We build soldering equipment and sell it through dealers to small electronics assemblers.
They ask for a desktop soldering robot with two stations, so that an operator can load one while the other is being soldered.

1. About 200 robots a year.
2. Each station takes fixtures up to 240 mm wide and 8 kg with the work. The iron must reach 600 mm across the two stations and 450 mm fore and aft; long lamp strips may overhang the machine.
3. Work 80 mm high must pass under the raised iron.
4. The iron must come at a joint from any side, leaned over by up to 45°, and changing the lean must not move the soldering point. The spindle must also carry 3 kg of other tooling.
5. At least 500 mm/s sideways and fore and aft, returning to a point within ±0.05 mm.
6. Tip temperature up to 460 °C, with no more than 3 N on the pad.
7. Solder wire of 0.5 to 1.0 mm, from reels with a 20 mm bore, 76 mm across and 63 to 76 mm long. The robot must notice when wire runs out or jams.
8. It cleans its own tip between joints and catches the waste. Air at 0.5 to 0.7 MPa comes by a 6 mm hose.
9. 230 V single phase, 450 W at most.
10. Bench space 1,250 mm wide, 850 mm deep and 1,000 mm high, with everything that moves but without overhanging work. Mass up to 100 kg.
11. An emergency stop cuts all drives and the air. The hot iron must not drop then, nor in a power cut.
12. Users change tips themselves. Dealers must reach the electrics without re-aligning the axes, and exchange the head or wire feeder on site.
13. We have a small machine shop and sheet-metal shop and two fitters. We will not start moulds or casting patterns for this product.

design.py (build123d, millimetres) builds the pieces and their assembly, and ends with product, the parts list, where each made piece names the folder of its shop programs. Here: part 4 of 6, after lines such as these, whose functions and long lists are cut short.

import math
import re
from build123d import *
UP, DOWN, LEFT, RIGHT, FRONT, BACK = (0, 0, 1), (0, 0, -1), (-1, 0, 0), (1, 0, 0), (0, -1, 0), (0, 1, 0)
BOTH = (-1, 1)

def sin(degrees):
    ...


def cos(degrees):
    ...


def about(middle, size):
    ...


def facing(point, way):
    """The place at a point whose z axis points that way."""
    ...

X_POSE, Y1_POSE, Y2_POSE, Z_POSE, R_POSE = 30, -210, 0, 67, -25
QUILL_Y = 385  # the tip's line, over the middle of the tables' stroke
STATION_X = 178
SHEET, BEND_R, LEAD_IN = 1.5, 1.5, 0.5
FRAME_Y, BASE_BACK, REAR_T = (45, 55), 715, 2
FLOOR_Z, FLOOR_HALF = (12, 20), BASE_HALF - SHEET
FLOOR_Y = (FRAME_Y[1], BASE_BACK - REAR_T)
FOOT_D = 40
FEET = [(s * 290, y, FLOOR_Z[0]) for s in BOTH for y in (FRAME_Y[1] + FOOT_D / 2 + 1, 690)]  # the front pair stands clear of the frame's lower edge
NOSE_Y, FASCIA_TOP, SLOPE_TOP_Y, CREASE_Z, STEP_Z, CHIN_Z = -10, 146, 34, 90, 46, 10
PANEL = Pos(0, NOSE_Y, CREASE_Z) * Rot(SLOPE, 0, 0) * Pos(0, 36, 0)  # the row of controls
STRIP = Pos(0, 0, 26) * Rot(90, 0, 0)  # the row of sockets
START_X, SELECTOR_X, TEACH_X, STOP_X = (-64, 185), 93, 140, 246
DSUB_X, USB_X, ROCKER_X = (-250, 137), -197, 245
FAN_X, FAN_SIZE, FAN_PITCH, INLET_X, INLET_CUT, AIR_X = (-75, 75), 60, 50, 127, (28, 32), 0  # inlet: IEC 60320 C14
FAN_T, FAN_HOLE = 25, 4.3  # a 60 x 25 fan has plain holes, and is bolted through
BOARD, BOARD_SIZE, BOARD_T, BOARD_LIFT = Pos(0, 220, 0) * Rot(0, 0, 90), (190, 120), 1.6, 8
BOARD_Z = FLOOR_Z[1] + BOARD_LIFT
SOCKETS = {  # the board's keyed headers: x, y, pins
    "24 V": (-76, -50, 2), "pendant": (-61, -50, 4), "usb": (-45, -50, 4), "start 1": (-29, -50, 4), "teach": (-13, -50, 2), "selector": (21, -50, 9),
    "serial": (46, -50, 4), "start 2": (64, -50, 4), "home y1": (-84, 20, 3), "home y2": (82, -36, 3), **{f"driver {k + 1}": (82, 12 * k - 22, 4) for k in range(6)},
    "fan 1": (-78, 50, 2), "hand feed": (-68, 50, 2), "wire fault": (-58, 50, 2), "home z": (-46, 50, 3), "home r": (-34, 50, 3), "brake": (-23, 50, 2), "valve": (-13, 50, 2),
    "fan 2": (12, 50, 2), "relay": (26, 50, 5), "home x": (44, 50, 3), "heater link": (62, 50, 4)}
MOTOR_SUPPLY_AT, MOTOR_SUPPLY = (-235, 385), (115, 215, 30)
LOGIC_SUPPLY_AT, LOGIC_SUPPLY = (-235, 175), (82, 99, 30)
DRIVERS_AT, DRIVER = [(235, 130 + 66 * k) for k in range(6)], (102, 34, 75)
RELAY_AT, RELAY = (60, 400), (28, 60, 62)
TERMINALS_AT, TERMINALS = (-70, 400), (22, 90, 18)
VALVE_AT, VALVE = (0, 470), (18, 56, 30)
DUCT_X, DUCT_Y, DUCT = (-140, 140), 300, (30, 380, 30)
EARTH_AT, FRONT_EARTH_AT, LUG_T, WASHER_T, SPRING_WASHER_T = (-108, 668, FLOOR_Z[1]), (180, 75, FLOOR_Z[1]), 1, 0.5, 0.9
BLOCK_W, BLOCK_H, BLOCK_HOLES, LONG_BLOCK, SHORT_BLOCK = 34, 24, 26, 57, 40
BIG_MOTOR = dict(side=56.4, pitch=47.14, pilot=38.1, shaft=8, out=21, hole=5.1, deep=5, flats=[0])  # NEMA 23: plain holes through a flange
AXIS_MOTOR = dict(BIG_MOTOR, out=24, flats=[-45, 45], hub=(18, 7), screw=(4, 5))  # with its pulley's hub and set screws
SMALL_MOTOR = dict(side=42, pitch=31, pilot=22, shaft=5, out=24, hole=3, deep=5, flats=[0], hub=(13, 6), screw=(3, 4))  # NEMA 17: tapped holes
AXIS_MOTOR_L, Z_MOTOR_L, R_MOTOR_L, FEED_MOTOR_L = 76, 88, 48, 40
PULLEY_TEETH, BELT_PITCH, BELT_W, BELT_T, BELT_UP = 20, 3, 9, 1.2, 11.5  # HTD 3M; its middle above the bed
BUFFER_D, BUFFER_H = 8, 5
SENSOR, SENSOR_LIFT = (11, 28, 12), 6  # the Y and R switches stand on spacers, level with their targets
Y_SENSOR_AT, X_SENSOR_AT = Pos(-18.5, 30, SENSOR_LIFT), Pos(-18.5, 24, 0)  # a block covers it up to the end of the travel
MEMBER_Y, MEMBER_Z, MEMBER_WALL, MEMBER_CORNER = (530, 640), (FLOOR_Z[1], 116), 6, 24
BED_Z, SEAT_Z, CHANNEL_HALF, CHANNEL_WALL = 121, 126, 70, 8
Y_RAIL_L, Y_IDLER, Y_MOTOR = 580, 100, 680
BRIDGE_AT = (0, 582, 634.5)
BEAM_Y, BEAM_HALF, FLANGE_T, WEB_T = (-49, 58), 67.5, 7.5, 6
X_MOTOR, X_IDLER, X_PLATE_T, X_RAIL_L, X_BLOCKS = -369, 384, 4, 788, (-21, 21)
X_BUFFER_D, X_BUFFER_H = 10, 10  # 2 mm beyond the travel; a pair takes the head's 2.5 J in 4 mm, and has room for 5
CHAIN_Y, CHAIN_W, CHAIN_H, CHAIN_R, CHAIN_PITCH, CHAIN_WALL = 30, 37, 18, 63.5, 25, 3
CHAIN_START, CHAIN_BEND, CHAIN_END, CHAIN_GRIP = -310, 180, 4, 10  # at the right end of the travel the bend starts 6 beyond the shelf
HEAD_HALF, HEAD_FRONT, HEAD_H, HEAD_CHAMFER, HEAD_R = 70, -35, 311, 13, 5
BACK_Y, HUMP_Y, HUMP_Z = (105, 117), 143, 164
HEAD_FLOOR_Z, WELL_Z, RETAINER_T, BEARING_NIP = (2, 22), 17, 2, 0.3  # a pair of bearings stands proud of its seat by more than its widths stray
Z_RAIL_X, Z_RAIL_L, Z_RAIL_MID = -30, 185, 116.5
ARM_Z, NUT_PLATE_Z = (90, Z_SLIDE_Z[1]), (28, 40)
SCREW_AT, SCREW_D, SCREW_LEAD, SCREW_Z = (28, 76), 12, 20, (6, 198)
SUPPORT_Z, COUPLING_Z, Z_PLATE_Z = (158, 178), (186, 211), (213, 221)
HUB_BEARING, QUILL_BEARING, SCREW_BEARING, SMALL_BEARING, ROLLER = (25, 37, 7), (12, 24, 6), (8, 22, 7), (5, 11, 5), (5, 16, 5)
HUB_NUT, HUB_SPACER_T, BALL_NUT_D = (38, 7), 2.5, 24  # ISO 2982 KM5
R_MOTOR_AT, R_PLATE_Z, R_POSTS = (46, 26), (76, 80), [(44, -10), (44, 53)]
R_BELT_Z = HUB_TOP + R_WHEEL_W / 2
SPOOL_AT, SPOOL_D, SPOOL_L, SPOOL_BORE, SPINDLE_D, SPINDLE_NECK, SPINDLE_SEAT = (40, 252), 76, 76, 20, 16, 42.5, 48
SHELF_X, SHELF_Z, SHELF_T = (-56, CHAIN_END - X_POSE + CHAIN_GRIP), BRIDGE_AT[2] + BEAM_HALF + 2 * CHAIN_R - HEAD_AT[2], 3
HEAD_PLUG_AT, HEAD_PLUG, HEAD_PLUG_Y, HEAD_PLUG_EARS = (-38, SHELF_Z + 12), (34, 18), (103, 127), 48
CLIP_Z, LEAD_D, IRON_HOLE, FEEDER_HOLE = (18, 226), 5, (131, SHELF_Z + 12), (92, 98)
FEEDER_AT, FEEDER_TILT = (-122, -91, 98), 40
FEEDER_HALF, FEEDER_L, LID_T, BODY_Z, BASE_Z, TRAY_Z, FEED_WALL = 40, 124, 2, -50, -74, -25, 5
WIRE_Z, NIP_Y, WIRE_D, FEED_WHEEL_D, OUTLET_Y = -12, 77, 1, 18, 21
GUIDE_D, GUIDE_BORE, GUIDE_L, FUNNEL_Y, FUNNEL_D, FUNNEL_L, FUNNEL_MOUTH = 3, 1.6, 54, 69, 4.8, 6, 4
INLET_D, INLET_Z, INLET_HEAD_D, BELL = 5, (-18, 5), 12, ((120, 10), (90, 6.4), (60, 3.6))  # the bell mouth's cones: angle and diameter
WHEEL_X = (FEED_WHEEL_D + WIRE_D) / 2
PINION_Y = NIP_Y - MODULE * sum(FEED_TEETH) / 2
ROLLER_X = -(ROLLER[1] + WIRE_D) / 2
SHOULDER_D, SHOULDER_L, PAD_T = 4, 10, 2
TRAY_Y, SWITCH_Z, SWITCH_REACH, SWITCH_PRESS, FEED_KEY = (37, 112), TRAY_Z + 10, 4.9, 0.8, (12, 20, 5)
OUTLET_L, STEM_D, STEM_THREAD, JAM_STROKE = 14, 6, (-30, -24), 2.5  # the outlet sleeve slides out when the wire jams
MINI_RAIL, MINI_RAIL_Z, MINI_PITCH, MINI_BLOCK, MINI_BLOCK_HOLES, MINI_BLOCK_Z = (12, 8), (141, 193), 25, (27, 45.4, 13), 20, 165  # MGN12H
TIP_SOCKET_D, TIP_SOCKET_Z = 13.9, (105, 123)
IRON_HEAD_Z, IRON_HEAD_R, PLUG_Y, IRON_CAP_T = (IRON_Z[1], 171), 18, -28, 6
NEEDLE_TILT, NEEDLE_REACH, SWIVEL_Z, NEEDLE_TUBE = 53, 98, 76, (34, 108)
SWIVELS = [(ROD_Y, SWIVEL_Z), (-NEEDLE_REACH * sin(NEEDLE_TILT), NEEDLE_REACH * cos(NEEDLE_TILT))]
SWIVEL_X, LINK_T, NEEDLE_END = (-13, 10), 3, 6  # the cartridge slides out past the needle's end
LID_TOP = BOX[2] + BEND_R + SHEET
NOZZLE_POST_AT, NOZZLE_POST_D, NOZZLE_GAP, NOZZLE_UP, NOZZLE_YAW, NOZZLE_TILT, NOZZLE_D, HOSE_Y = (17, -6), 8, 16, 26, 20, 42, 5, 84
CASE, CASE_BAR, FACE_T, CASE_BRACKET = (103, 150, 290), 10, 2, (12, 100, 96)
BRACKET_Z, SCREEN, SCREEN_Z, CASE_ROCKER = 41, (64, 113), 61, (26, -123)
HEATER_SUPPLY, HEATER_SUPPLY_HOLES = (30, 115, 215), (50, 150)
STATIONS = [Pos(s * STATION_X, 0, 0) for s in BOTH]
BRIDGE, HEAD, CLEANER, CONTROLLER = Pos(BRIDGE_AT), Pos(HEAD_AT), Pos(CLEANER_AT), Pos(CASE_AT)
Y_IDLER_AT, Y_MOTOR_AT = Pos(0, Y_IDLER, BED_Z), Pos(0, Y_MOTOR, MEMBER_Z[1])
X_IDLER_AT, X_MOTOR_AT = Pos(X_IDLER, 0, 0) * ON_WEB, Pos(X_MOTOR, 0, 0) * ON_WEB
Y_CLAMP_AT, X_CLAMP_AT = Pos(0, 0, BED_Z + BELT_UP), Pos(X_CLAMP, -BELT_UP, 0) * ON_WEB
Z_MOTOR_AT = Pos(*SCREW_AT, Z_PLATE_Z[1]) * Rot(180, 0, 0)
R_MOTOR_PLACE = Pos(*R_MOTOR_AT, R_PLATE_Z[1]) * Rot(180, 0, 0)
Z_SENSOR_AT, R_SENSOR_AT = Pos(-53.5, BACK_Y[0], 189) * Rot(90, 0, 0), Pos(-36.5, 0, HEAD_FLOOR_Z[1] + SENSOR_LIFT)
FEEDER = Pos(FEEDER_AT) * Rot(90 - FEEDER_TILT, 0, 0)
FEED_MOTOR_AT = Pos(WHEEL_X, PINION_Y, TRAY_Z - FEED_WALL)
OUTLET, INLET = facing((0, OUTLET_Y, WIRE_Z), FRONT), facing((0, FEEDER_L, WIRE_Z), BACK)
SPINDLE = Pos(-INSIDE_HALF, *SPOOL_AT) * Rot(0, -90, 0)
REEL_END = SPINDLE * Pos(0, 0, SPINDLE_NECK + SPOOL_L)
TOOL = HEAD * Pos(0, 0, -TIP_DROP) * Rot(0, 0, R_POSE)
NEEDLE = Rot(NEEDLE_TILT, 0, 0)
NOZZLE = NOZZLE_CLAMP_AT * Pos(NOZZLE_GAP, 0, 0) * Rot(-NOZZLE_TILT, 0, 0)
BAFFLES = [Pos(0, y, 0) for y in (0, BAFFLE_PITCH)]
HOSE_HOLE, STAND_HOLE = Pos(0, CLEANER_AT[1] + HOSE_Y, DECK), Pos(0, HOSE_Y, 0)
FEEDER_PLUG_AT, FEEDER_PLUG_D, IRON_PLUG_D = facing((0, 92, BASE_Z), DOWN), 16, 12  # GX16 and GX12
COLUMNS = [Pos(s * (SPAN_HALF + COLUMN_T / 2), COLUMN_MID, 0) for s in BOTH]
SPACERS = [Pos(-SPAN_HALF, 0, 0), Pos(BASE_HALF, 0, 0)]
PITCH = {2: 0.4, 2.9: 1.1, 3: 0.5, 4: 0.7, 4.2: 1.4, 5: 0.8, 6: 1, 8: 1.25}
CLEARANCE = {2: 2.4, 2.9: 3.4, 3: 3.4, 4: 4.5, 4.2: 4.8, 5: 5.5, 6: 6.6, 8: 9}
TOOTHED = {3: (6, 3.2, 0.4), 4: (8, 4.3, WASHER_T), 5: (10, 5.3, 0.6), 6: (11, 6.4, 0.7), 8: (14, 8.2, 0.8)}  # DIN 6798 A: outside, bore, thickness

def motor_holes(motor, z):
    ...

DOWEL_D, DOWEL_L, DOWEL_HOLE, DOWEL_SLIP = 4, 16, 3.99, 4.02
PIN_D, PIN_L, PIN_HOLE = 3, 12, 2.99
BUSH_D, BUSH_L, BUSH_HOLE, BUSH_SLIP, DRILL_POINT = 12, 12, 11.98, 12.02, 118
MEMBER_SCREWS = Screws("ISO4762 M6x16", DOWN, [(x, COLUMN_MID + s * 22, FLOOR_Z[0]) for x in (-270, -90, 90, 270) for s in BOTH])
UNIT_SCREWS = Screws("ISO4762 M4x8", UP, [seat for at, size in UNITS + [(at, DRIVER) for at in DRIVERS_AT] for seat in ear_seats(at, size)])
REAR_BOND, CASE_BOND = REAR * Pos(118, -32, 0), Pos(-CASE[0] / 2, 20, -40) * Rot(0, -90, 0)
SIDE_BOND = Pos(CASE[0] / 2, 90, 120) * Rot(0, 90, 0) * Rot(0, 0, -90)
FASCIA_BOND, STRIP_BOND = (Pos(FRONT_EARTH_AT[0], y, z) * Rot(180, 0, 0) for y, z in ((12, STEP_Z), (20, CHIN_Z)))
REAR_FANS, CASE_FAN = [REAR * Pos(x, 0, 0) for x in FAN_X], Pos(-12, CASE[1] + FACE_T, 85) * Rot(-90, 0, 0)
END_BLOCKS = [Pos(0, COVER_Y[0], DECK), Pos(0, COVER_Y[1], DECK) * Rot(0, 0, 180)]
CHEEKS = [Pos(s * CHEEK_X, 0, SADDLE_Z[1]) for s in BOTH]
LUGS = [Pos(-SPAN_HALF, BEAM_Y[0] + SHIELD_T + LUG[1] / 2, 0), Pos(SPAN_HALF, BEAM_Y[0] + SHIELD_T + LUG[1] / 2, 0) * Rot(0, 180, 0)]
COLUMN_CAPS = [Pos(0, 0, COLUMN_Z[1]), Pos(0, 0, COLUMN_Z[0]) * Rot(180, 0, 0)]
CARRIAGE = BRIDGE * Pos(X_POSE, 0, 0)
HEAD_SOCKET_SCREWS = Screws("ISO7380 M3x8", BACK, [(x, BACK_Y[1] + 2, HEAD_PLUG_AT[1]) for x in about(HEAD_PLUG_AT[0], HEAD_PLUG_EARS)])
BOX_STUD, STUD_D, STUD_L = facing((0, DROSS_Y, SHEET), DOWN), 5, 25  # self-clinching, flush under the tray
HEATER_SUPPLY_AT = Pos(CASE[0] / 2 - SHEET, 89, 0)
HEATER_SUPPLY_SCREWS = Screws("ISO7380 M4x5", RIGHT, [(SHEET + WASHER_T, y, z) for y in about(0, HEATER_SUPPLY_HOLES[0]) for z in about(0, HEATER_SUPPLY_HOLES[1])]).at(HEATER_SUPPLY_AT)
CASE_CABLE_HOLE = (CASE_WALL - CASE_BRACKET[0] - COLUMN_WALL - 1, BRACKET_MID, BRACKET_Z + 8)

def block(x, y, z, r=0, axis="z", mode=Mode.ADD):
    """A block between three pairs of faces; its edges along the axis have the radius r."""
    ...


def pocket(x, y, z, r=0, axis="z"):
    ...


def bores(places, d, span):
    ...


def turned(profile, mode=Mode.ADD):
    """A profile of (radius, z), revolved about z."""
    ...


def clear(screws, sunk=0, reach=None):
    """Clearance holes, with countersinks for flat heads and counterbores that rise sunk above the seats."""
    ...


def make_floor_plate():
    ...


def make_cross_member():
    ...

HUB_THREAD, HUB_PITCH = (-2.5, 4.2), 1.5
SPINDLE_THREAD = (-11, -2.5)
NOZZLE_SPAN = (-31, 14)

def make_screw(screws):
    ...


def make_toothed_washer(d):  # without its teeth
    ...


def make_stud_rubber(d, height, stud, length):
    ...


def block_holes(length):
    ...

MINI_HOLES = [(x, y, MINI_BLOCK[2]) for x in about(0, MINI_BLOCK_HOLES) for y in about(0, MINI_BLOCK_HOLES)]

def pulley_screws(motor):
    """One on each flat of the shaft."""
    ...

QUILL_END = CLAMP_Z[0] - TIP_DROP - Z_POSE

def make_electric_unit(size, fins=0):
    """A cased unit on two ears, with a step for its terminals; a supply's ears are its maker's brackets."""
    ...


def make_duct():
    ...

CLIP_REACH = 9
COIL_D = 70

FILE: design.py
def make_round_socket(d):
    r = d / 2
    with BuildPart() as p:
        turned([(0, -9), (r, -9), (r, 0), (r + 2, 0), (r + 2, 3), (r, 3), (r, 8), (0, 8)])
    return p.part


PLUG_BODY_H, PLUG_H = 34, 43
BOOT_SEAT = [(0, 30), (4, 30), (4, 32), (3, 32), (3, PLUG_BODY_H)]


def make_round_plug(d):
    r = d / 2
    with BuildPart() as p:
        turned([(0, 8), (r, 8), (r, 3), (r + 2.5, 3), (r + 2.5, 10), (r + 0.5, 10), (r + 0.5, 24), (r + 1.5, 24), (r + 1.5, 30), (r - 1, PLUG_BODY_H), *BOOT_SEAT[::-1]])
    return p.part


def make_head_socket():
    (x, z), (width, height) = HEAD_PLUG_AT, HEAD_PLUG
    with BuildPart() as p:
        block(about(x, width), (HEAD_PLUG_Y[0], BACK_Y[1] + 2), about(z, height), 3, "y")
        block(about(x, HEAD_PLUG_EARS + 10), (BACK_Y[1], BACK_Y[1] + 2), about(z, 12), 3, "y")
        pocket(about(x, width - 4), (BACK_Y[1] - 6, BACK_Y[1] + 2), about(z, height - 4), 1, "y")
        clear(HEAD_SOCKET_SCREWS, reach=2)
    return p.part


def make_head_plug():
    (x, z), (width, height) = HEAD_PLUG_AT, HEAD_PLUG
    with BuildPart() as p:
        block(about(x, width - 4), (BACK_Y[1] - 6, BACK_Y[1] + 2), about(z, height - 4), 1, "y")
        block(about(x, width), (BACK_Y[1] + 2, HEAD_PLUG_Y[1]), about(z, height), 3, "y")
    return p.part


def make_plug_boot():
    with BuildPart() as p:
        turned([*BOOT_SEAT, (4, PLUG_BODY_H), (3.2, PLUG_H), (0, PLUG_H)])
    return p.part


def make_heater_supply():
    width, length, height = HEATER_SUPPLY
    with BuildPart() as p:
        block((-width, 0), about(0, length), about(0, height), 1)
        pocket((-width, 12 - width), about(0, length - 6), (height / 2 - 12, height / 2))
        bores(HEATER_SUPPLY_SCREWS.seen_from(HEATER_SUPPLY_AT).places, 4, (-6, 0))
    return p.part


# ================================================================ assembly
class Frame:
    """Where a group of pieces stands, the body that it moves with, and the unit that it is built in."""

    def __init__(self, body, place=Location(), unit=""):
        self.body, self.place, self.unit = body, place, unit

    def at(self, place, body=None):
        return Frame(body or self.body, self.place * place, self.unit)


COPIES, FASTENERS = {}, {}


def fit(name, shape, frames, places=(Location(),)):
    """Copies of a piece: one at each place in each frame."""
    copies = []
    for frame in frames if isinstance(frames, list) else [frames]:
        for place in places:
            known = COPIES.setdefault(name, [])
            known.append((f"{name}-{len(known) + 1}", frame.at(place)))
            copies.append(frame.place * place * shape)
    return copies


def fasten(name, screws, frames):
    FASTENERS[name] = screws
    return fit(name, make_screw(screws), frames, screws.places)


def each(name, unit=None):
    return [copy for copy, frame in COPIES[name] if unit in (None, frame.unit)]


def one(name, unit=None):
    return each(name, unit)[0]


def joined(names, other, how):
    """Each copy is joined to the nearest copy of the other piece in its unit."""
    return [[copy, min((c for c in COPIES[other] if c[1].unit == frame.unit), key=lambda c: (c[1].place.position - frame.place.position).length)[0], how]
            for name in names.split(", ") for copy, frame in COPIES[name]]


def put(names, way=None, travel=60, unit=None):
    """A step of the order for each piece named; pieces with a + between them go in together."""
    return [{"put": [name] if name[0] == "@" else [copy for part in name.split(" + ") for copy in each(part, unit)], **({"from": list(way), "travel": travel} if way else {})}
            for name in names.split(", ")]


def z_of(place):
    return tuple(round(v, 4) + 0 for v in Plane(place).z_dir)


def drive(names, unit=None, travel=None):
    """Steps for pieces that go in along their own axes, as screws do."""
    steps = []
    for name in names.split(", "):
        ways = {}
        for part in name.split(" + "):
            for copy, frame in COPIES[part]:
                if unit in (None, frame.unit):
                    ways.setdefault(z_of(frame.place), []).append(copy)
        steps += [{"put": copies, "from": list(way), "travel": travel or FASTENERS[name].length + 12} for way, copies in ways.items()]
    return steps


def singly(names, way, travel=40, unit=None, backward=False):
    """Stacked bearings go in one after the other, both rings together."""
    pairs = list(zip(*[each(name, unit) for name in names.split(" + ")]))
    return [{"put": list(pair), "from": list(way), "travel": travel} for pair in (pairs[::-1] if backward else pairs)]


def sided(steps, way):
    return [step for step in steps if step["from"] == list(way)]


def wound(name, unit=None):
    return [{"put": each(name, unit), "in_place": "wound"}]


def group(name, steps, way, travel):
    return [{"group": name, "steps": steps}, *put("@" + name, way, travel)]


def lifted(*heights):
    return [Pos(0, 0, z) for z in heights]


def stacked(bearing, top):
    return lifted(top - 2 * bearing[2], top - bearing[2])


def sunk(dowels, length=DOWEL_L):
    return [place * Pos(0, 0, -length / 2) for place in dowels]


def on_floor(*points):
    return [Pos(x, y, FLOOR_Z[1]) for x, y in points]


def along(place, xs):
    return [place * Pos(x, 0, 0) for x in xs]


def hinge(name, on, frame, place=Location(), **more):
    where = frame.place * place
    return {"name": name, "type": "hinge", "on": on, "moves": frame.body, "at": list(where.position), "axis": list(z_of(where)), **more}


def slide(name, on, moves, at, axis, span, **more):
    return {"name": name, "type": "slide", "on": on, "moves": moves, "at": list(at), "axis": list(axis), "range": list(span), **more}


def thread(male, d, start, end, pitch=None):
    return {"male": male, "d": d, "pitch": pitch or PITCH[d], "from": list(start), "to": list(end)}


def axial(male, d, z0, z1, pitch=None):
    return [thread(male, d, (0, 0, z0), (0, 0, z1), pitch)]


def sockets(points, d, depth):
    return [thread(False, d, (x, y, z), (x, y, z - depth)) for x, y, z in points]


def nuts_for(screws, start, end):
    return [thread(False, screws.d, (p * Pos(0, 0, -start)).position, (p * Pos(0, 0, -end)).position) for p in screws.places]


def bought(name, material, finish, grams=None, threads=None):
    return {"bought": name, "material": material, "finish": finish, **({"grams": grams} if grams else {}), **({"threads": threads} if threads else {})}


ALUMINIUM, EXTRUDED, STEEL, STAINLESS, TURNING_STEEL = "aluminium 6061-T6", "aluminium 6063-T6", "steel DC01", "stainless steel 304", "stainless steel 303"
WHITE, SILVER, GREY, BLACK, BLUE = "#f4f4f6 paint", "#c9ccd2 anodised", "#989aa2 anodised", "#1c1c1f anodised", "#2b9fe0 paint"
MADE = {
    (ALUMINIUM, SILVER): "Floor plate, Idler slide, Jack block, Y belt post, X belt post, Belt jaw, Saddle, Cheek, Fixture plate, Cover lug, X carriage, Tongue, "
                         "Head mount, Head back, Head floor, Cross bar, Screw support, Z motor plate, Z slide, Quill arm, Quill housing, Nut plate, R motor plate, R motor post, "
                         "Spool arm, Drag cup, Feeder base, Pressure block, Sleeve cup, Guide base, Iron slider, Iron head, Nozzle foot, Case bar",
    (ALUMINIUM, WHITE): "Front frame, End block",
    (ALUMINIUM, GREY): "Column cap, Needle ring",
    (ALUMINIUM, BLACK): "Feeder body, Feeder lid, Outlet sleeve, Quill clamp, Tilt arc, Iron body, Iron cap, Case bracket",
    (ALUMINIUM, "#2a86b0 anodised"): "Iron holder",
    (EXTRUDED, SILVER): "Y channel, Beam, Beam cover",
    (EXTRUDED, GREY): "Cross member, Spacer, Left column, Right column",
    ("aluminium 5052-H32", SILVER): "Feeder bracket, Guide cover",
    (STEEL, WHITE): "Deck, Left shell, Right shell, Rear panel, Y cover, Head cover, Head top, Head rear cover, Cleaner box",
    (STEEL, "#d3d6dc paint"): "Fascia",
    (STEEL, "#9a968c paint"): "Socket strip",
    (STEEL, BLUE): "Controller case, Controller side, Controller face, Controller back",
    (STEEL, "#86b9ec paint"): "Cleaner lid",
    (STEEL, "zinc steel"): "Screw retainer, Hub retainer, Quill retainer, Chain shelf, Cleaner baffle",
    (STAINLESS, "stainless steel"): "Wire guide, Needle link, Needle holder, Stand plate, Dross tray, Air nozzle, Float spring, Sleeve spring, Nip spring, Drag spring",
    (TURNING_STEEL, "stainless steel"): "Table post, Stand post, Iron barrel, Needle rod, Swivel, Nozzle post, Nozzle clamp, Guide funnel, Spring pad",
    ("steel C45", "blackened steel"): "X motor plate, R hub, Hub spacer, Spool spindle, Feed pinion, Feed wheel, Inlet guide",
    ("PA12", "#8b8e94 paint"): "Left end cap, Right end cap, X motor cap",
    ("rubber", "black rubber"): "Fascia gasket",
    ("felt", "grey felt"): "Drag washer",
    ("FR4", "green"): "Controller board",
}


def made_pieces():
    pieces = {name: {"folder": name.lower().replace(" ", "_"), "material": material, "finish": finish} for (material, finish), names in MADE.items() for name in names.split(", ")}
    pieces["Spool spindle"]["threads"] = axial(True, 8, *SPINDLE_THREAD)
    pieces["Spool arm"]["threads"] = [thread(False, 8, SPINDLE.position, (SPINDLE * Pos(0, 0, -12)).position)]
    pieces["Outlet sleeve"]["threads"], pieces["Sleeve cup"]["threads"] = (axial(male, STEM_D, *STEM_THREAD) for male in (True, False))
    pieces["R hub"]["threads"] = axial(True, HUB_BEARING[0], *HUB_THREAD, HUB_PITCH)
    pieces["Iron cap"]["threads"] = [thread(False, 12, (0, PLUG_Y, IRON_HEAD_Z[1]), (0, PLUG_Y, IRON_HEAD_Z[1] + IRON_CAP_T), 1)]
    return pieces


# Screws that clamp less than their own diameter, and the float's adjusting screw, are bought with a polyamide patch (DIN 267-28), which still locks after a cover has been off
PATCHED = ["Beam bolt"] + [name + " screw" for name in (
    "Unit, Duct, Rear, Rear top, Y cover, Stand foot, Stand, Box, Baffle, Cleaner lid, Column cap, Screw retainer, Hub retainer, Shelf, Head socket, Rear cover, "
    "Head cover, Clip, Feeder lid, Guide cover, Float, Link, Case, Case side").split(", ")]


def bought_pieces():
    steel, black = ("steel", "steel"), ("PA6", "black plastic")
    pieces = {name: {"bought": screws.size, "finish": "zinc steel"} for name, screws in FASTENERS.items()}
    for name in PATCHED:
        pieces[name]["bought"] += " with thread lock patch"
    for name, screws in FASTENERS.items():
        kind = {"DIN653": "knurled thumb screw " + screws.size, "POST": "D-sub jack post M3 x 6", "SHOULDER": f"shoulder screw {SHOULDER_D} x {SHOULDER_L}, M3"}.get(screws.kind)
        if kind:
            pieces[name] = bought(kind, STAINLESS, "stainless steel", threads=axial(True, screws.d, 0, -screws.length))
    for name, size in (("Idler", "685"), ("Wheel", "685"), ("Hub", "6805"), ("Quill", "6901"), ("Roller", "625")):
        pieces[name + " inner ring"] = pieces[name + " outer ring"] = {"bought": "BEARING " + size}
    pieces["Screw inner ring"] = pieces["Screw outer ring"] = bought("angular contact ball bearing 708", *steel)
    for name, kind, motor, grams in (("Axis", "NEMA 23 stepper motor 1.9 Nm 2.8 A, shaft 8 x 24 with two flats", BIG_MOTOR, 1050), ("Z", "NEMA 23 stepper motor 1.2 Nm 2.8 A with 24 V power-off brake", BIG_MOTOR, 1100),
                                     ("R", "NEMA 17 stepper motor 0.45 Nm 1.7 A", SMALL_MOTOR, 350), ("Feed", "NEMA 17 stepper motor 0.35 Nm 1.3 A", SMALL_MOTOR, 270)):
        pieces[name + " motor"] = bought(kind, "steel", "black paint", grams, motor is SMALL_MOTOR and sockets(motor_holes(motor, 0), motor["hole"], motor["deep"]))
        pieces[name + " motor shaft"] = bought(kind, *steel)
    for axis, length, size in (("Y", Y_RAIL_L, LONG_BLOCK), ("X", X_RAIL_L, SHORT_BLOCK), ("Z", Z_RAIL_L, SHORT_BLOCK)):
        kind = f"linear guide EGH15{'CA' if size == LONG_BLOCK else 'SA'} x {length}"
        pieces[axis + " rail"], pieces[axis + " block"] = bought(kind, *steel), bought(kind, *steel, threads=sockets(block_holes(size), 4, 6))
    kind = f"linear guide MGN12H x {MINI_RAIL_Z[1] - MINI_RAIL_Z[0]}"
    pieces["Float rail"], pieces["Float block"] = bought(kind, *steel), bought(kind, *steel, 54, sockets(MINI_HOLES, 3, 3.5))
    for name, kind, d in (("Iron", "GX12 five-pin plug and socket 5 A", IRON_PLUG_D), ("Feeder", "GX16 eight-pin plug and socket 4 A", FEEDER_PLUG_D)):
        pieces[name + " socket"] = bought(kind, "brass", "nickel", 10, axial(True, d, 0, -9, 1) + axial(True, d, 3, 8, 1))
        pieces[name + " plug"] = bought(kind, "brass", "nickel", 18, axial(False, d, 3, 8, 1))
    for d, names in ((3, "Case bar, Face"), (4, "Earth, Bond, Deck, Shell, Heater supply"), (5, "Channel"), (6, "Member"), (8, "Column")):
        pieces.update({name + " washer": bought(f"toothed lock washer DIN 6798 A{TOOTHED[d][1]}", "steel", "zinc steel") for name in names.split(", ")})
    for name, kind, parts in (
            ("Start button", "lighted push button 24 V, green", {"": "black plastic", " cap": "#2fa85a plastic"}),
            ("Teach switch", "latching push switch 24 V, red", {"": "black plastic", " cap": "#d03a3a plastic"}),
            ("Selector", "two-digit BCD pushwheel switch", {"": "black plastic", " keys": "#33343a plastic"}),
            ("Mains switch", "two-pole rocker switch 250 V 10 A", {"": "black plastic", " rocker": "#c81e28 plastic"}),
            ("Heater switch", "rocker switch 48 V DC 6 A", {"": "black plastic", " rocker": "#c81e28 plastic"}),
            ("Feed key", "push button 24 V, surface mounting", {"": "black plastic", " cap": "#33343a plastic"}),
            ("Touch screen", "soldering temperature controller 48 V 200 W with touch screen, fan output and over-temperature cut-out", {"": "#1f5f98 plastic", " glass": "#a9d3f5 plastic"})):
        pieces.update({name + part: bought(kind, "PA6", finish) for part, finish in parts.items()})
    stop, dsub, spool = "emergency stop button 22 mm, two NC contacts", "D-sub socket DE-9", "reel of 1 mm solder wire"
    cartridge = "soldering tip cartridge 48 V 200 W, iron-plated and tinned, with heater and thermocouple"
    spline = f"ball spline SLF016 x {ARM_Z[1] + 8 - QUILL_END}, end machined"
    pieces.update({
        "Foot": bought("rubber foot 40 x 12 with M6 stud", "rubber", "black rubber", threads=axial(True, 6, 0, -8)),
        "Buffer": bought("urethane buffer 8 x 5 with M3 stud", "rubber", "black rubber", threads=axial(True, 3, 0, -BUFFER_H)),
        **{axis + " buffer": bought(f"urethane buffer {X_BUFFER_D} x {X_BUFFER_H} with M3 stud", "rubber", "black rubber", threads=axial(True, 3, 0, -BUFFER_H)) for axis in "XY"},
        "Stop washer": bought("urethane washer 8 x 4.3 x 2", "rubber", "black rubber"),
        "Motor supply": bought("power supply 100-240 V to 36 V 350 W", "aluminium", "aluminium", 760),
        "Logic supply": bought("power supply 100-240 V to 24 V 50 W", "aluminium", "aluminium", 230),
        "Driver": bought("microstepping driver 20-50 V 4.2 A", "aluminium", "black paint", 230),
        "Stop relay": bought("safety relay 24 V, two contacts 10 A with 0.5 s off-delay, one contact and a signal contact without delay", "PA6", "#e0b020 plastic", 120),
        "Terminal block": bought("terminal block 250 V 15 A, covered", *black, 70),
        "Air valve": bought("solenoid air valve 3/2, 24 V 2 W, 0.8 MPa", "aluminium", "aluminium", 90),
        "Duct": bought("slotted wiring duct 30 x 30", "PVC", "#9fb0b8 plastic"),
        "Board spacer": bought("nylon spacer 6 x 3.2 x 8", "PA6", "white plastic"),
        "Earth lug": bought("ring terminal M4", "copper", "tin"),
        "Fan": bought("fan 60 x 25, 24 V 2 W", *black, 55),
        "Mains inlet": bought("IEC C14 inlet with filter and 6.3 A fuse", *black, 60),
        "Air inlet": bought("bulkhead push-in fitting 6 mm", "brass", "nickel", threads=axial(True, 14, 0, -16, 1)),
        "Air inlet nut": bought("bulkhead push-in fitting 6 mm", "brass", "nickel", threads=axial(False, 14, 0, 4, 1)),
        "Stop disc": bought("emergency stop legend disc 49 mm", "PVC", "#f0d020 plastic"),
        "Stop collar": bought(stop, *black, threads=axial(True, 22, 0, -14, 1.5)),
        "Stop mushroom": bought(stop, "PA6", "#e02828 plastic"),
        "Stop contacts": bought(stop, *black, threads=axial(False, 22, -SHEET, -15, 1.5)),
        "D-sub shell": bought(dsub, "steel", "nickel"),
        "D-sub insert": bought(dsub, "PA6", "#2a62b8 plastic"),
        "USB socket": bought("USB-A panel socket", *black, threads=sockets([(s * 15, 0, -SHEET) for s in BOTH], 3, 6.5)),
        "Belt pulley": bought("timing pulley HTD 3M, 20 teeth, bore 8", "aluminium", "aluminium", threads=nuts_for(pulley_screws(AXIS_MOTOR), -0.4, 4.5)),
        "Idler": bought("toothed idler pulley HTD 3M, 20 teeth, bore 11", "aluminium", "aluminium"),
        "R pulley": bought("timing pulley GT2, 20 teeth, bore 5", "aluminium", "aluminium", threads=nuts_for(pulley_screws(SMALL_MOTOR), -0.4, 3.5)),
        "R wheel": bought("timing pulley GT2, 80 teeth, bore 31", "aluminium", "aluminium"),
        "Y belt": bought("steel-corded timing belt HTD 3M x 9, 1221 long", "rubber", "black rubber"),
        "X belt": bought("steel-corded timing belt HTD 3M x 9, 1566 long", "rubber", "black rubber"),
        "R belt": bought("timing belt GT2 x 6, 212 long", "rubber", "black rubber"),
        **{name: bought("shim washer DIN 988 5 x 6.8 x 0.5", *steel) for name in ("Shim", "Wheel shim")},
        **{name: bought("spring washer DIN 127 B4", "steel", "zinc steel") for name in ("X motor washer", "Z motor washer")},
        **{name + " nut": {"bought": "CLINCH M3", "finish": "zinc steel"} for name in ("Box", "Baffle", "Lid")},
        **{name + " dowel": {"bought": f"ISO2338 {DOWEL_D}x{DOWEL_L}"} for name in ("Floor", "Support", "Z plate", "Arm", "Nut plate", "Channel", "Beam", "Mount")},
        **{name: {"bought": f"ISO2338 {PIN_D}x{PIN_L}"} for name in ("Arc dowel", "Wire pin")},
        "Spacer dowel": bought(f"hardened dowel sleeve {BUSH_D} x {CLEARANCE[8]} x {BUSH_L}", *steel),
        "Box stud": {"bought": f"STUD M{STUD_D}x{STUD_L}", "finish": "zinc steel"},
        "Box stud nut": bought("coupling nut DIN 6334 M5", "steel", "zinc steel", threads=axial(False, STUD_D, 0, 15)),
        "Bond lug": bought("ring terminal M4", "copper", "tin"),
        **{name: {"bought": size, "finish": "zinc steel"} for name, size in (("Bond nut", "ISO4032 M4"), ("D-sub nut", "ISO4032 M3"), ("Y motor nut", "ISO10511 M4"), ("Holder washer", "ISO7089 M4"),
                                                                        ("Spring washer", "ISO7089 M3"), ("Fan nut", "ISO10511 M4"))},
        "Grommet": bought("rubber grommet for a 12 mm hole, bore 8.5", "rubber", "black rubber"),
        "Stand grommet": bought("rubber grommet for a 12 mm hole in 3 mm plate, bore 8.5", "rubber", "black rubber"),
        "Case grommet": bought("rubber grommet for a 20 mm hole, bore 16.5", "rubber", "black rubber"),
        "Home switch": bought("inductive proximity switch 24 V NPN, flush, 2 mm range", *black),
        "Switch spacer": bought(f"aluminium spacer 6 x 3.2 x {SENSOR_LIFT}", "aluminium", "aluminium"),
        "Cable chain": bought("cable chain 12 x 29, R63, with strain-relief end brackets", "PA6", "#3c3d42 plastic"),
        "Ball screw": bought("ball screw 12 x 20, ends machined", *steel, threads=axial(True, 8, SUPPORT_Z[1], SUPPORT_Z[1] + 7, 1)),
        "Ball nut": bought("ball screw 12 x 20, ends machined", *steel),
        "Coupling": bought("clamp-type bellows coupling 25 x 25, bores 6 and 8", "aluminium", "aluminium"),
        "Screw lock nut": bought("bearing lock nut M8 x 1", *steel, threads=axial(False, 8, 0, 6, 1)),
        "Quill lock nut": bought("bearing lock nut M12 x 1", *steel, threads=axial(False, 12, 0, 6, 1)),
        "Hub lock nut": bought("bearing lock nut KM5, M25 x 1.5", *steel, threads=axial(False, HUB_BEARING[0], 0, HUB_NUT[1], HUB_PITCH)),
        "Quill": bought(spline, "steel", "chrome", threads=axial(True, 12, ARM_Z[1], ARM_Z[1] + 8, 1)),
        "Spline nut": bought(spline, *steel),
        "Lead clip": bought("P-clip for 5 mm cable", "PA6", "white plastic"),
        "Reel": bought(spool, "PS", "#35a565 plastic", 40),
        "Solder coil": bought(spool, "tin", "steel", 960),
        "Wire switch": bought("lever microswitch 24 V", *black),
        "Wire switch lever": {**bought("lever microswitch 24 V", "stainless spring steel 301", "stainless steel"), "flexible": True},
        "Tube fitting": bought("push-in fitting 4 mm, M5", "PA6", "#2f86d8 plastic", threads=axial(True, 5, 0, -4)),
        "Needle fitting": bought("mini push-in fitting 4 mm, M5", "brass", "nickel", threads=axial(True, 5, 0, -4)),
        "Soldering tip": bought(cartridge, "copper", "tin"),
        "Heater": bought(cartridge, STAINLESS, "stainless steel", 10),
        "Tip socket": bought("four-pole socket for a 7 mm tip cartridge, 48 V 5 A", "PPS-GF40", "black plastic"),
        **{"Head " + part: bought("latching panel plug and socket, 24 ways, 5 A", *black) for part in ("socket", "plug")},
        "Feeder socket nut": bought("GX16 panel nut M16 x 1", "brass", "nickel", threads=axial(False, FEEDER_PLUG_D, 0, 3, 1)),
        "Plug boot": bought(pieces["Iron plug"]["bought"], "rubber", "black rubber"),
        "Needle": bought("solder wire needle 1.3 mm, M5", STAINLESS, "stainless steel", threads=axial(True, 5, NEEDLE_TUBE[0], NEEDLE_TUBE[0] + 5)),
        "Hose union": bought("push-in union 5 to 4 mm with a needle throttle, 0.8 MPa", *black),
        "Heater supply": bought("power supply 100-240 V to 48 V 200 W", "aluminium", "aluminium", 660, nuts_for(HEATER_SUPPLY_SCREWS.seen_from(HEATER_SUPPLY_AT), SHEET + WASHER_T, 6)),
    })
    return pieces


# ================================================================ harness
def laid(d, *route):
    """Points and directions along straight runs with bends of four diameters where there is room. A name in the route is the body from there on."""
    bodies, corners, body = [], [], "frame"
    for item in route:
        if isinstance(item, str):
            body = item
        else:
            bodies.append(body)
            corners.append(Vector(item))
    runs = [b - a for a, b in zip(corners, corners[1:])]
    wanted = [0] + [4 * d * math.tan(math.radians(a.get_angle(b)) / 2) for a, b in zip(runs, runs[1:])] + [0]
    share = [min(1, 0.98 * run.length / (a + b + 0.001)) for run, a, b in zip(runs, wanted, wanted[1:])]
    cut = [w * min(share[max(k - 1, 0):k + 1]) for k, w in enumerate(wanted)]
    points = []
    for k, run in enumerate(runs):
        way = run.normalized()
        points.append((bodies[k], corners[k] + way * cut[k], way))
        if run.length - cut[k] - cut[k + 1] > 1 or k == len(runs) - 1:
            points.append((bodies[k + 1], corners[k + 1] - way * cut[k + 1], way))
    return points


def hung(before, points, after):
    """A free curve through (body, point) pairs, between two laid stretches."""
    line = [before[-1][1], *[Vector(p) for _, p in points], after[0][1]]
    return before + [(body, line[k + 1], ((line[k + 2] - line[k + 1]).normalized() + (line[k + 1] - line[k]).normalized()).normalized()) for k, (body, _) in enumerate(points)] + after


def within(place, *points):
    return [(place * Pos(p)).position for p in points]

def harness():
    cables, sheath, pale, earth = [], "black rubber", "#d9dadc plastic", "#8fb82e plastic"

    def draw(d, finish, points):
        cables.append({"d": d, "finish": finish, "through": [[body, [round(v, 2) for v in p], [round(v, 3) + 0 for v in way]] for body, p, way in points]})

    def lead(d, *route, finish=sheath):
        draw(d, finish, laid(d, *route))

    def terminal(at, size, dx, reach):
        """Out of a unit's terminal step, toward the front."""
        y, z = at[1] - size[1] / 2 + 12, FLOOR_Z[1] + size[2] - 4.5
        return [(at[0] + dx, y, z), (at[0] + dx, y - reach, z)]

    def plug(name, height):
        return within(BOARD, *[(*SOCKETS[name][:2], z) for z in (BOARD_Z + BOARD_T, height)])

    def motor_lead(k, d, x, z):
        """From a driver along the right duct to the cross member's window."""
        start, out = terminal(DRIVERS_AT[k], DRIVER, -28, 22)
        run = [(x, out[1], z), (x, 490, z)] if k < 5 else [(x, out[1], z + 20), (x, 490, z + 20)]
        return [start, out, (x, out[1], out[2]), *run]

    def up_left_column(x, y, z, lane):
        """From the cross member's window, up the column and under the X motor, to the mouth of the chain."""
        column, under = (-392, 600) if z > 65 else (-386, 594)
        rise = -333 if z > 65 else -327
        return [(x, 525, z), (x, y - 10, z), (column, y - 10, z), (column, y, under), (rise, y, under), (rise, BRIDGE_AT[1] + CHAIN_Y + lane[0], 680), *in_chain(rise, *lane)]

    def in_chain(rise, across, up):
        y, low, r = BRIDGE_AT[1] + CHAIN_Y + across, BRIDGE_AT[2] + BEAM_HALF + CHAIN_H / 2 + up, CHAIN_R - up
        bend = [(CHAIN_BEND + r * sin(a) / cos(7.5), y, low + r - r * cos(a) / cos(7.5)) for a in [7.5 + 15 * k for k in range(12)]]
        return [(rise, y, low), *bend[:6], "head", *bend[6:]]

    def into_head(lane, x, *points):
        """From the chain's end over the shelf, and on in the head's own coordinates."""
        z = SHELF_Z + CHAIN_H / 2 - lane[1]
        return within(HEAD, (x, BRIDGE_AT[1] + CHAIN_Y + lane[0] - QUILL_Y, z), *[p if len(p) == 3 else (*p, z) for p in points])

    def plugged(d, route, lane, x, *points, then=()):
        """A lead through the chain to the head's plug, and the one that goes on from its socket."""
        lead(d, *route, *into_head(lane, x, (x, HEAD_PLUG_Y[1])))
        lead(d, "head", *into_head(lane, x, (x, HEAD_PLUG_Y[0]), *points)[1:], *then)

    def to_feeder(d, route, lane, x, dy, dz, side, *inside):
        """On down the head's left wall and out of the cover to the feeder's plug, and from its socket into the feeder."""
        y, z = FEEDER_HOLE[0] + dy, FEEDER_HOLE[1] + dz
        plugged(d, route, lane, x, (x, 52 + dy), (x, 52 + dy, 242), (-55, 52 + dy, 214), (-55, 52 + dy, z), (-54, y, z), (-92, y, z),
                then=within(HEAD * FEEDER, (*side, BASE_Z - PLUG_BODY_H - 18), (*side, BASE_Z - BOOT_SEAT[0][1])))
        lead(d, "head", *within(HEAD * FEEDER, (*side, BASE_Z + 9), (*side, -58), *inside))

    # Mains
    inlet, block_top = (-INLET_X, BASE_BACK - 40), FLOOR_Z[1] + TERMINALS[2]
    rocker = within(STRIP, *[(ROCKER_X + s * 4, 0, -18) for s in BOTH])
    lead(6, (*inlet, 66), (-INLET_X, 520, 66), (-140, 470, 36), (-140, 84, 36), (-100, 70, 52), (rocker[0].X - 30, 70, 52), (rocker[0].X, 48, 38), rocker[0] + (0, 8, 0), rocker[0])
    lead(6, rocker[1], rocker[1] + (0, 8, 0), (rocker[1].X, 52, 40), (rocker[1].X, 82, 62), (-128, 82, 62), (-128, 330, 62), (-70, 380, 76), (-70, 380, block_top))
    lead(2.5, (inlet[0] + 8, inlet[1], 56), (inlet[0] + 8, 650, 56), (EARTH_AT[0] + 32, 650, 44), (EARTH_AT[0] + 32, EARTH_AT[1], 22), (EARTH_AT[0] + 16, EARTH_AT[1], 22), finish=earth)
    lead(2.5, *within(REAR_BOND, (16, 0, -4), (28, 0, -4), (28, -10, -24)), (-146, EARTH_AT[1], 22), (EARTH_AT[0] - 4, EARTH_AT[1], 21.3), finish=earth)
    x, y, z = FRONT_EARTH_AT
    lead(2.5, (EARTH_AT[0] + 16, EARTH_AT[1], 23), (EARTH_AT[0] + 28, EARTH_AT[1], 23), (EARTH_AT[0] + 28, 655, 60), (-118, 640, 56), (-118, 520, 56), (-134, 480, 44), (-134, 92, 44),
         (x + 28, 92, 44), (x + 28, y, z + 3), (x + 16, y, z + 3), finish=earth)
    for bond, reach, height in ((STRIP_BOND, 34, 38), (FASCIA_BOND, 40, STEP_Z + 3.5)):
        _, start, level = bond.position + (0, 0, SHEET + 2)
        lead(2.5, (x + 16, start, level), (x + reach, start, level), (x + reach, 38, height), (x + reach, 58, height), (x + reach, y, z + 2), (x + 16, y, z + 2), finish=earth)
    lead(5, (-70, 396, block_top), (-70, 396, 84), (-200, 396, 84), (-200, 250, 70), *terminal(MOTOR_SUPPLY_AT, MOTOR_SUPPLY, 35, 36)[::-1])
    lead(5, (-70, 412, block_top), (-70, 412, 94), (-215, 412, 94), (-215, 100, 86), *terminal(LOGIC_SUPPLY_AT, LOGIC_SUPPLY, 20, 36)[::-1])
    case = [(CONTROLLER * Pos(CASE_CABLE_HOLE)).position + (0, dy, dz) for dy, dz in ((-4.5, -3), (5, -3), (0, 5))]
    case_rocker = within(CONTROLLER, *[(CASE_ROCKER[0] + s * 4, 16, CASE_ROCKER[1]) for s in BOTH])
    supply = within(CONTROLLER * HEATER_SUPPLY_AT, *[(-18, y, HEATER_SUPPLY[2] / 2 - 6) for y in (30, 10, -30)])
    lead(5, (-70, 428, block_top), (-70, 428, 78), (-85, 500, 78), (-85, case[0].Y, 78), (382, case[0].Y, 72), (382, case[0].Y, case[0].Z), (448, case[0].Y, case[0].Z),
         (448, supply[0].Y, supply[0].Z), supply[0])
    lead(2.5, *within(CONTROLLER * CASE_BOND, (16, 0, -3.5), (40, 0, -3.5), (60, 24, -14)), (436, supply[1].Y, supply[1].Z), supply[1], finish=earth)
    lead(2.5, *within(CONTROLLER * SIDE_BOND, (16, 0, -3.5), (28, 0, -3.5), (28, 0, -42)), supply[1] - (24, 0, 0), supply[1], finish=earth)
    screen = within(CONTROLLER, *[(x, 28, SCREEN_Z + z) for x, z in ((5, -30), (-8, -12), (-4, -2))])
    lead(4, supply[2], supply[2] - (22, 0, 0), (supply[2].X - 22, supply[2].Y, case_rocker[1].Z), case_rocker[1] + (0, 24, 0), case_rocker[1])
    lead(4, case_rocker[0], case_rocker[0] + (0, 16, 0), (screen[0].X, screen[0].Y + 20, case_rocker[0].Z), screen[0] + (0, 20, 0), screen[0])
    lead(2.5, *within(CONTROLLER, (-15, 28, 100), (-15, 70, 110), (-38, 100, 110), (-38, CASE[1] - FAN_T, 100)))
    # 36 V through the stop relay to the drivers, and 24 V to the board
    relay_top = FLOOR_Z[1] + RELAY[2]
    lead(5, *terminal(MOTOR_SUPPLY_AT, MOTOR_SUPPLY, -10, 36), (-245, 253.5, 104), (54, 300, 104), *terminal(RELAY_AT, RELAY, -6, 40)[::-1])
    for k, at in enumerate(DRIVERS_AT):
        end, out = terminal(at, DRIVER, 20, 30)
        y = RELAY_AT[1] - 10 + 7 * k
        lead(3.5, (RELAY_AT[0] + 6, y, relay_top), (RELAY_AT[0] + 6, y, 106), (118 + 4 * k, y, 106), (160, out[1], 106), (out[0] - 30, out[1], 106), out, end, finish="#c03028 plastic")
        end, out = terminal(at, DRIVER, -42, 16)
        lead(3, *plug(f"driver {k + 1}", 58 + 4 * k), (165, out[1], out[2]), out, end, finish=pale)
    lead(4, *terminal(LOGIC_SUPPLY_AT, LOGIC_SUPPLY, -10, 30), (-245, 107.5, 78), *plug("24 V", 78)[::-1])
    lead(3, *plug("relay", 77.5), *terminal(RELAY_AT, RELAY, 0, 60)[::-1])
    stop = within(PANEL, (STOP_X, -8, -29), (STOP_X, -8, -42))
    lead(4, *stop, (STOP_X, 70, 84), (100, 100, 84), (100, 320, 84), *terminal(RELAY_AT, RELAY, 7, 30)[::-1])
    lead(3, *plug("valve", 62), *terminal(VALVE_AT, VALVE, 0, 60)[::-1])
    for name, s in (("fan 1", -1), ("fan 2", 1)):
        lead(2.5, *plug(name, 56), (s * 25, 330, 56), (s * 25, 648, 56), (s * 48, 668, 51), (s * 48, FLOOR_Y[1] - FAN_T, 51))
    # Panel
    for name, x, depth in (("start 1", START_X[0], 24), ("start 2", START_X[1], 24), ("selector", SELECTOR_X, 24), ("teach", TEACH_X, 20)):
        lead(4, *within(PANEL, (x, -3, -depth), (x, -3, -48)), (x, 72, 72), *plug(name, 72)[::-1])
    for name, x, depth in (("pendant", DSUB_X[0], 10), ("usb", USB_X, 26), ("serial", DSUB_X[1], 10)):
        lead(3, (x, depth, 26), (x, 32, 26), (x, 62, 54), *plug(name, 68)[::-1], finish=pale)
    lead(4, *plug("heater link", 66), (90, 300, 66), (90, case[1].Y, 66), (382, case[1].Y, 66), (382, case[1].Y, case[1].Z), (screen[1].X, case[1].Y, screen[1].Z), screen[1], finish=pale)
    # Y and X
    side = STATION_X - BIG_MOTOR["side"] / 2
    lead(5, *motor_lead(0, 5, 131, 30), (116, 525, 53), (116, 666, 53), (-100, 666, 47), (-side, 666, 47))
    lead(5, *motor_lead(1, 5, 137, 30), (126, 525, 56), (126, Y_MOTOR, 56), (side, Y_MOTOR, 56))
    lead(5, *motor_lead(2, 5, 143, 30), (108, 525, 56), (108, 574, 56), (-385, 574, 56), (-385, 574, 500), (-385, 586, 560), (-385, 586, BRIDGE_AT[2] - BIG_MOTOR["side"] / 2))
    for name, station in zip(("home y1", "home y2"), STATIONS):
        lead(2.5, *within(station * Y_IDLER_AT * Y_SENSOR_AT, (0, 14, 6), (0, 26, 6), (0, 26, -20 - SENSOR_LIFT)), *plug(name, 88)[::-1])
    lead(2.5, *within(BRIDGE * X_IDLER_AT * X_SENSOR_AT, (0, 14, 6), (0, 26, 6), (0, 26, -20)), (350, 602, 626), (392, 602, 626), (392, 602, 66), (82, 602, 66), (82, 300, 66), *plug("home x", 66)[::-1])
    # Through the chain, tied to both its end brackets: three motors, five thin leads and the iron's lead
    lane = (-4, 2)
    plugged(5, motor_lead(3, 5, 149, 30) + up_left_column(132, 597, 74, lane), lane, -43, (-43, SCREW_AT[1]), (SCREW_AT[0] - BIG_MOTOR["side"] / 2, SCREW_AT[1]))
    lane = (2, 2)
    plugged(4, motor_lead(4, 4, 134, 38) + up_left_column(124, 603, 74, lane), lane, -47.5, (-47.5, R_MOTOR_AT[1]), R_MOTOR_AT, (*R_MOTOR_AT, R_PLATE_Z[1] + R_MOTOR_L))
    lane = (8, 2)
    to_feeder(4, motor_lead(5, 4, 142, 38) + up_left_column(116, 608, 74, lane), lane, -52, 0, -1.8, (1.8, 92), (1.8, PINION_Y + SMALL_MOTOR["side"] / 2, -58))
    for k, (name, way, *rest) in enumerate((
            ("brake", plugged, -34, (-34, 92), (SCREW_AT[0] - BIG_MOTOR["side"] / 2, 92)),
            ("home r", plugged, -37, (-37, -25), *map(tuple, within(R_SENSOR_AT, (0, -25, 6), (0, -14, 6)))),
            ("home z", plugged, -42, (-42, 92), (-42, 92, 250), (-53, 99, 226), (-53, 99, 203)),
            ("wire fault", to_feeder, -46, 1.5, 2, (-2, 93.5), (21, 99.5, -44), (21, 99.5, WIRE_Z), (SWITCH_REACH + 3, 101, WIRE_Z)),
            ("hand feed", to_feeder, -50, -1.5, 2, (-2, 90.5), (-22, 84, -52), (-22, 28, -45), (26, 32, -36), (26, 26, -32.5), (26, 5, -32.5), (26, 5, -28)))):
        lane, x = (4 * k - 8, -3), -18 - 3 * k
        way(2.5, [*plug(name, 62), (x, 330, 62), *up_left_column(x, 597 + 2.8 * k, 62, lane)], lane, *rest)
    lead(2.5, "head", *within(HEAD * FEEDER, (SWITCH_REACH + 3, 96.5, WIRE_Z), (21, 96.5, WIRE_Z), (21, 96.5, -40), (-23, 88, -40), (-23, 61, -40), (-23, 61, WIRE_Z), (-12, 65, WIRE_Z), (-10, 58.9, WIRE_Z)))
    lane, clip = (-10.5, 2), (HEAD_HALF + LEAD_D / 2 + 1.2, sum(BACK_Y) / 2 - CLIP_REACH)
    plug_top = IRON_HEAD_Z[1] + IRON_CAP_T + PLUG_H
    fixed = laid(LEAD_D, screen[2], (screen[2].X, case[2].Y, case[2].Z), (382, case[2].Y, case[2].Z), (382, case[2].Y, 560), (386, 597, 590), (386, 597, 642), (340, 612, 642), (-333, 612, 642),
                 (-333, BRIDGE_AT[1] + CHAIN_Y + lane[0], 684), *in_chain(-333, *lane),
                 *into_head(lane, -38, (-38, IRON_HOLE[0]), (40, *IRON_HOLE), (90, *IRON_HOLE), (90, 104, 258), (*clip, CLIP_Z[1] + 16), (*clip, CLIP_Z[0] - 12)))
    # The iron's lead, 560 from its clip, and the feed tube hang long enough for full tilt at the bottom of Z and a turn round the quill either way
    loop = [("head", point) for point in ((121, 440, 544), (146, 330, 528), (170, 222, 529), (150, 188, 538), (106, 215, 549), (70, 280, 551))]
    draw(LEAD_D, "#c4c6ca plastic", hung(fixed, loop + [("iron", (38, 330, 547))],
                                         laid(LEAD_D, "iron", *within(TOOL, (0, PLUG_Y, plug_top + 3), (0, PLUG_Y, plug_top)))))
    lead(3, "iron", *within(TOOL, (0, PLUG_Y, 168), (0, PLUG_Y, 155), (0, 0, 155), (0, 0, TIP_SOCKET_Z[1])), finish="white plastic")
    # Air and solder
    lead(6, (AIR_X, BASE_BACK - 16, 66), (AIR_X, 540, 66), (VALVE_AT[0], 520, 40), (VALVE_AT[0], VALVE_AT[1] + VALVE[1] / 2, 40), finish="#2f86d8 plastic")
    hose = HOSE_HOLE.position.Y
    lead(4, (0, 480, FLOOR_Z[1] + VALVE[2]), (0, 480, 80), (0, hose, 120), (0, hose, 296), *within(CLEANER * NOZZLE, (0, 0, 50), (0, 0, NOZZLE_SPAN[1] + 12)), finish=pale)
    outlet = OUTLET_Y - OUTLET_L
    lead(WIRE_D, "head", *within(HEAD, (FEEDER_AT[0], SPOOL_AT[0] - COIL_D / 2, SPOOL_AT[1]), (FEEDER_AT[0], SPOOL_AT[0] - COIL_D / 2 + 8, SPOOL_AT[1] - 30)),
         *within(HEAD * FEEDER, (0, FEEDER_L + INLET_Z[1] + 8, WIRE_Z), (0, outlet - 8, WIRE_Z)), finish="tin")
    draw(4, "#e8e8e4 plastic", hung(laid(4, "sleeve", *within(HEAD * FEEDER, (0, outlet - 3, WIRE_Z), (0, outlet - 20, WIRE_Z))), [("head", (-46, 145, 564)), ("head", (-4, 88, 498)), ("iron", (11, 180, 429))],
                                    laid(4, "iron", *within(TOOL * NEEDLE, (0, 0, NEEDLE_TUBE[1] + 18), (0, 0, NEEDLE_TUBE[1] + 3)))))
    lead(4, "iron", *within(TOOL * NEEDLE, (0, 0, NEEDLE_TUBE[1] - 4), (0, 0, NEEDLE_TUBE[0] + 5)), finish="#e8e8e4 plastic")
    return cables


if __name__ == "__main__":
    base, bridge, cleaner, controller = Frame("frame"), Frame("frame", BRIDGE, "x"), Frame("frame", CLEANER), Frame("frame", CONTROLLER, "controller")
    stations = [Frame("frame", place, unit) for place, unit in zip(STATIONS, ("y1", "y2"))]
    tables = [s.at(Pos(0, QUILL_Y + y, 0), s.unit + " table") for s, y in zip(stations, (Y1_POSE, Y2_POSE))]
    cheeks = [t.at(place) for t in tables for place in CHEEKS]
    ends = [s.at(place) for s in stations for place in END_BLOCKS]
    columns, lugs = [base.at(place) for place in COLUMNS], [bridge.at(place) for place in LUGS]
    spacers = [Frame("frame", place, unit) for place, unit in zip(SPACERS, ("left", "right"))]
    caps = [c.at(place) for c in columns for place in COLUMN_CAPS]
    carriage, head = Frame("head", CARRIAGE, "x"), Frame("head", HEAD, "head")
    # The three belt drives
    motors = [s.at(Y_MOTOR_AT) for s in stations] + [bridge.at(X_MOTOR_AT)]
    rotors = [m.at(Location(), m.unit + " rotor") for m in motors]
    pulleys = [r.at(Pos(0, 0, BED_Z - MEMBER_Z[1] + BELT_UP) * Rot(180, 0, 0)) for r in rotors[:2]] + [rotors[2].at(Pos(0, 0, BELT_UP))]
    beds = [s.at(Y_IDLER_AT) for s in stations] + [bridge.at(X_IDLER_AT)]
    idlers = [b.at(Pos(0, 0, BELT_UP), b.unit + " idler") for b in beds]
    clamps = [t.at(Y_CLAMP_AT) for t in tables] + [carriage.at(X_CLAMP_AT)]
    switches = [b.at(Y_SENSOR_AT) for b in beds[:2]] + [beds[2].at(X_SENSOR_AT), head.at(Z_SENSOR_AT), head.at(R_SENSOR_AT)]
    raised = switches[:2] + switches[4:]
    belt_at = [Pos(0, 0, BELT_UP) * Rot(0, 0, 90)]
    # Head, feeder and iron
    lift = head.at(Pos(0, 0, Z_POSE), "z slide")
    screw, z_rotor = head.at(Pos(*SCREW_AT, 0), "z screw"), head.at(Z_MOTOR_AT, "z screw")
    hub, quill = head.at(Location(), "r hub"), lift.at(Location(), "quill")
    under_hub = hub.at(facing((0, 0, HEAD_FLOOR_Z[1] - 2 * HUB_BEARING[2]), DOWN))
    r_rotor = head.at(R_MOTOR_PLACE, "r rotor")
    r_pulley = r_rotor.at(Pos(0, 0, R_PLATE_Z[1] - R_BELT_Z))
    feeder = Frame("head", HEAD * FEEDER, "feeder")
    feed_rotor = feeder.at(FEED_MOTOR_AT, "feed rotor")
    pinion = feed_rotor.at(Pos(0, 0, FEED_WALL + 0.5))
    wheel = feeder.at(Pos(WHEEL_X, NIP_Y, TRAY_Z + 0.5), "feed wheel")
    presser = feeder.at(Location(), "presser")
    roller = feeder.at(Pos(ROLLER_X, NIP_Y, WIRE_Z - ROLLER[2] / 2), "pressure roller")
    outlet, funnel = feeder.at(OUTLET, "sleeve"), feeder.at(facing((0, FUNNEL_Y, WIRE_Z), BACK), "sleeve")
    spool, reel_end = head.at(SPINDLE * Pos(0, 0, SPINDLE_NECK), "spool"), head.at(REEL_END)
    tool, slider, iron = (Frame(body, TOOL, "tool") for body in ("quill", "slider", "iron"))
    plug = iron.at(Pos(0, PLUG_Y, IRON_HEAD_Z[1] + IRON_CAP_T))
    link_way = Vector(0, *SWIVELS[1]) - Vector(0, *SWIVELS[0])
    link_at = Location(Plane(Vector(SWIVEL_X[0] - LINK_T, *SWIVELS[0]) + link_way / 2, x_dir=link_way, z_dir=RIGHT))
    face = controller.at(Pos(0, -FACE_T, 0) * Rot(90, 0, 0))
    stop = base.at(PANEL * Pos(STOP_X, 0, 0))
    screen = face.at(Pos(0, SCREEN_Z, 0))
    fans = [base.at(place) for place in REAR_FANS] + [controller.at(CASE_FAN)]
    bonds = [base.at(REAR_BOND), controller.at(CASE_BOND), Frame("frame", FASCIA_BOND, "fascia"), Frame("frame", STRIP_BOND, "strip"),
             Frame("frame", CONTROLLER * SIDE_BOND, "side")]
    studs = [bond.at(Pos(0, 0, -t) * Rot(180, 0, 0)) for bond, t in zip(bonds, [REAR_T] + 4 * [SHEET])]
    nozzle_post, baffles = cleaner.at(Pos(*NOZZLE_POST_AT, LID_TOP)), [Frame("frame", CLEANER * place, unit) for place, unit in zip(BAFFLES, ("front baffle", "rear baffle"))]

    assembly = Compound(children=[
        *fit("Floor plate", make_floor_plate(), base),  # Floor plate
        *fit("Foot", make_stud_rubber(FOOT_D, FLOOR_Z[0], 6, 8), base, [facing(at, DOWN) for at in FEET]),  # Foot
        *fit("Cross member", make_cross_member(), base),  # Cross member
        *fit("Member washer", make_toothed_washer(6), base, MEMBER_SCREWS.places),  # Member washer
        *fasten("Member screw", MEMBER_SCREWS.on_toothed(), base),  # Member screw
        *fit("Motor supply", make_electric_unit(MOTOR_SUPPLY, 9), base, on_floor(MOTOR_SUPPLY_AT)),  # Motor supply
        *fit("Logic supply", make_electric_unit(LOGIC_SUPPLY, 7), base, on_floor(LOGIC_SUPPLY_AT)),  # Logic supply
        *fit("Driver", make_electric_unit(DRIVER, 11), base, on_floor(*DRIVERS_AT)),  # Driver
        *fit("Stop relay", make_electric_unit(RELAY), base, on_floor(RELAY_AT)),  # Stop relay
        *fit("Terminal block", make_electric_unit(TERMINALS), base, on_floor(TERMINALS_AT)),  # Terminal block
        *fit("Air valve", make_electric_unit(VALVE), base, on_floor(VALVE_AT)),  # Air valve
        *fasten("Unit screw", UNIT_SCREWS, base),  # Unit screw
        *fit("Duct", make_duct(), base, on_floor(*[(x, DUCT_Y) for x in DUCT_X])),  # Duct
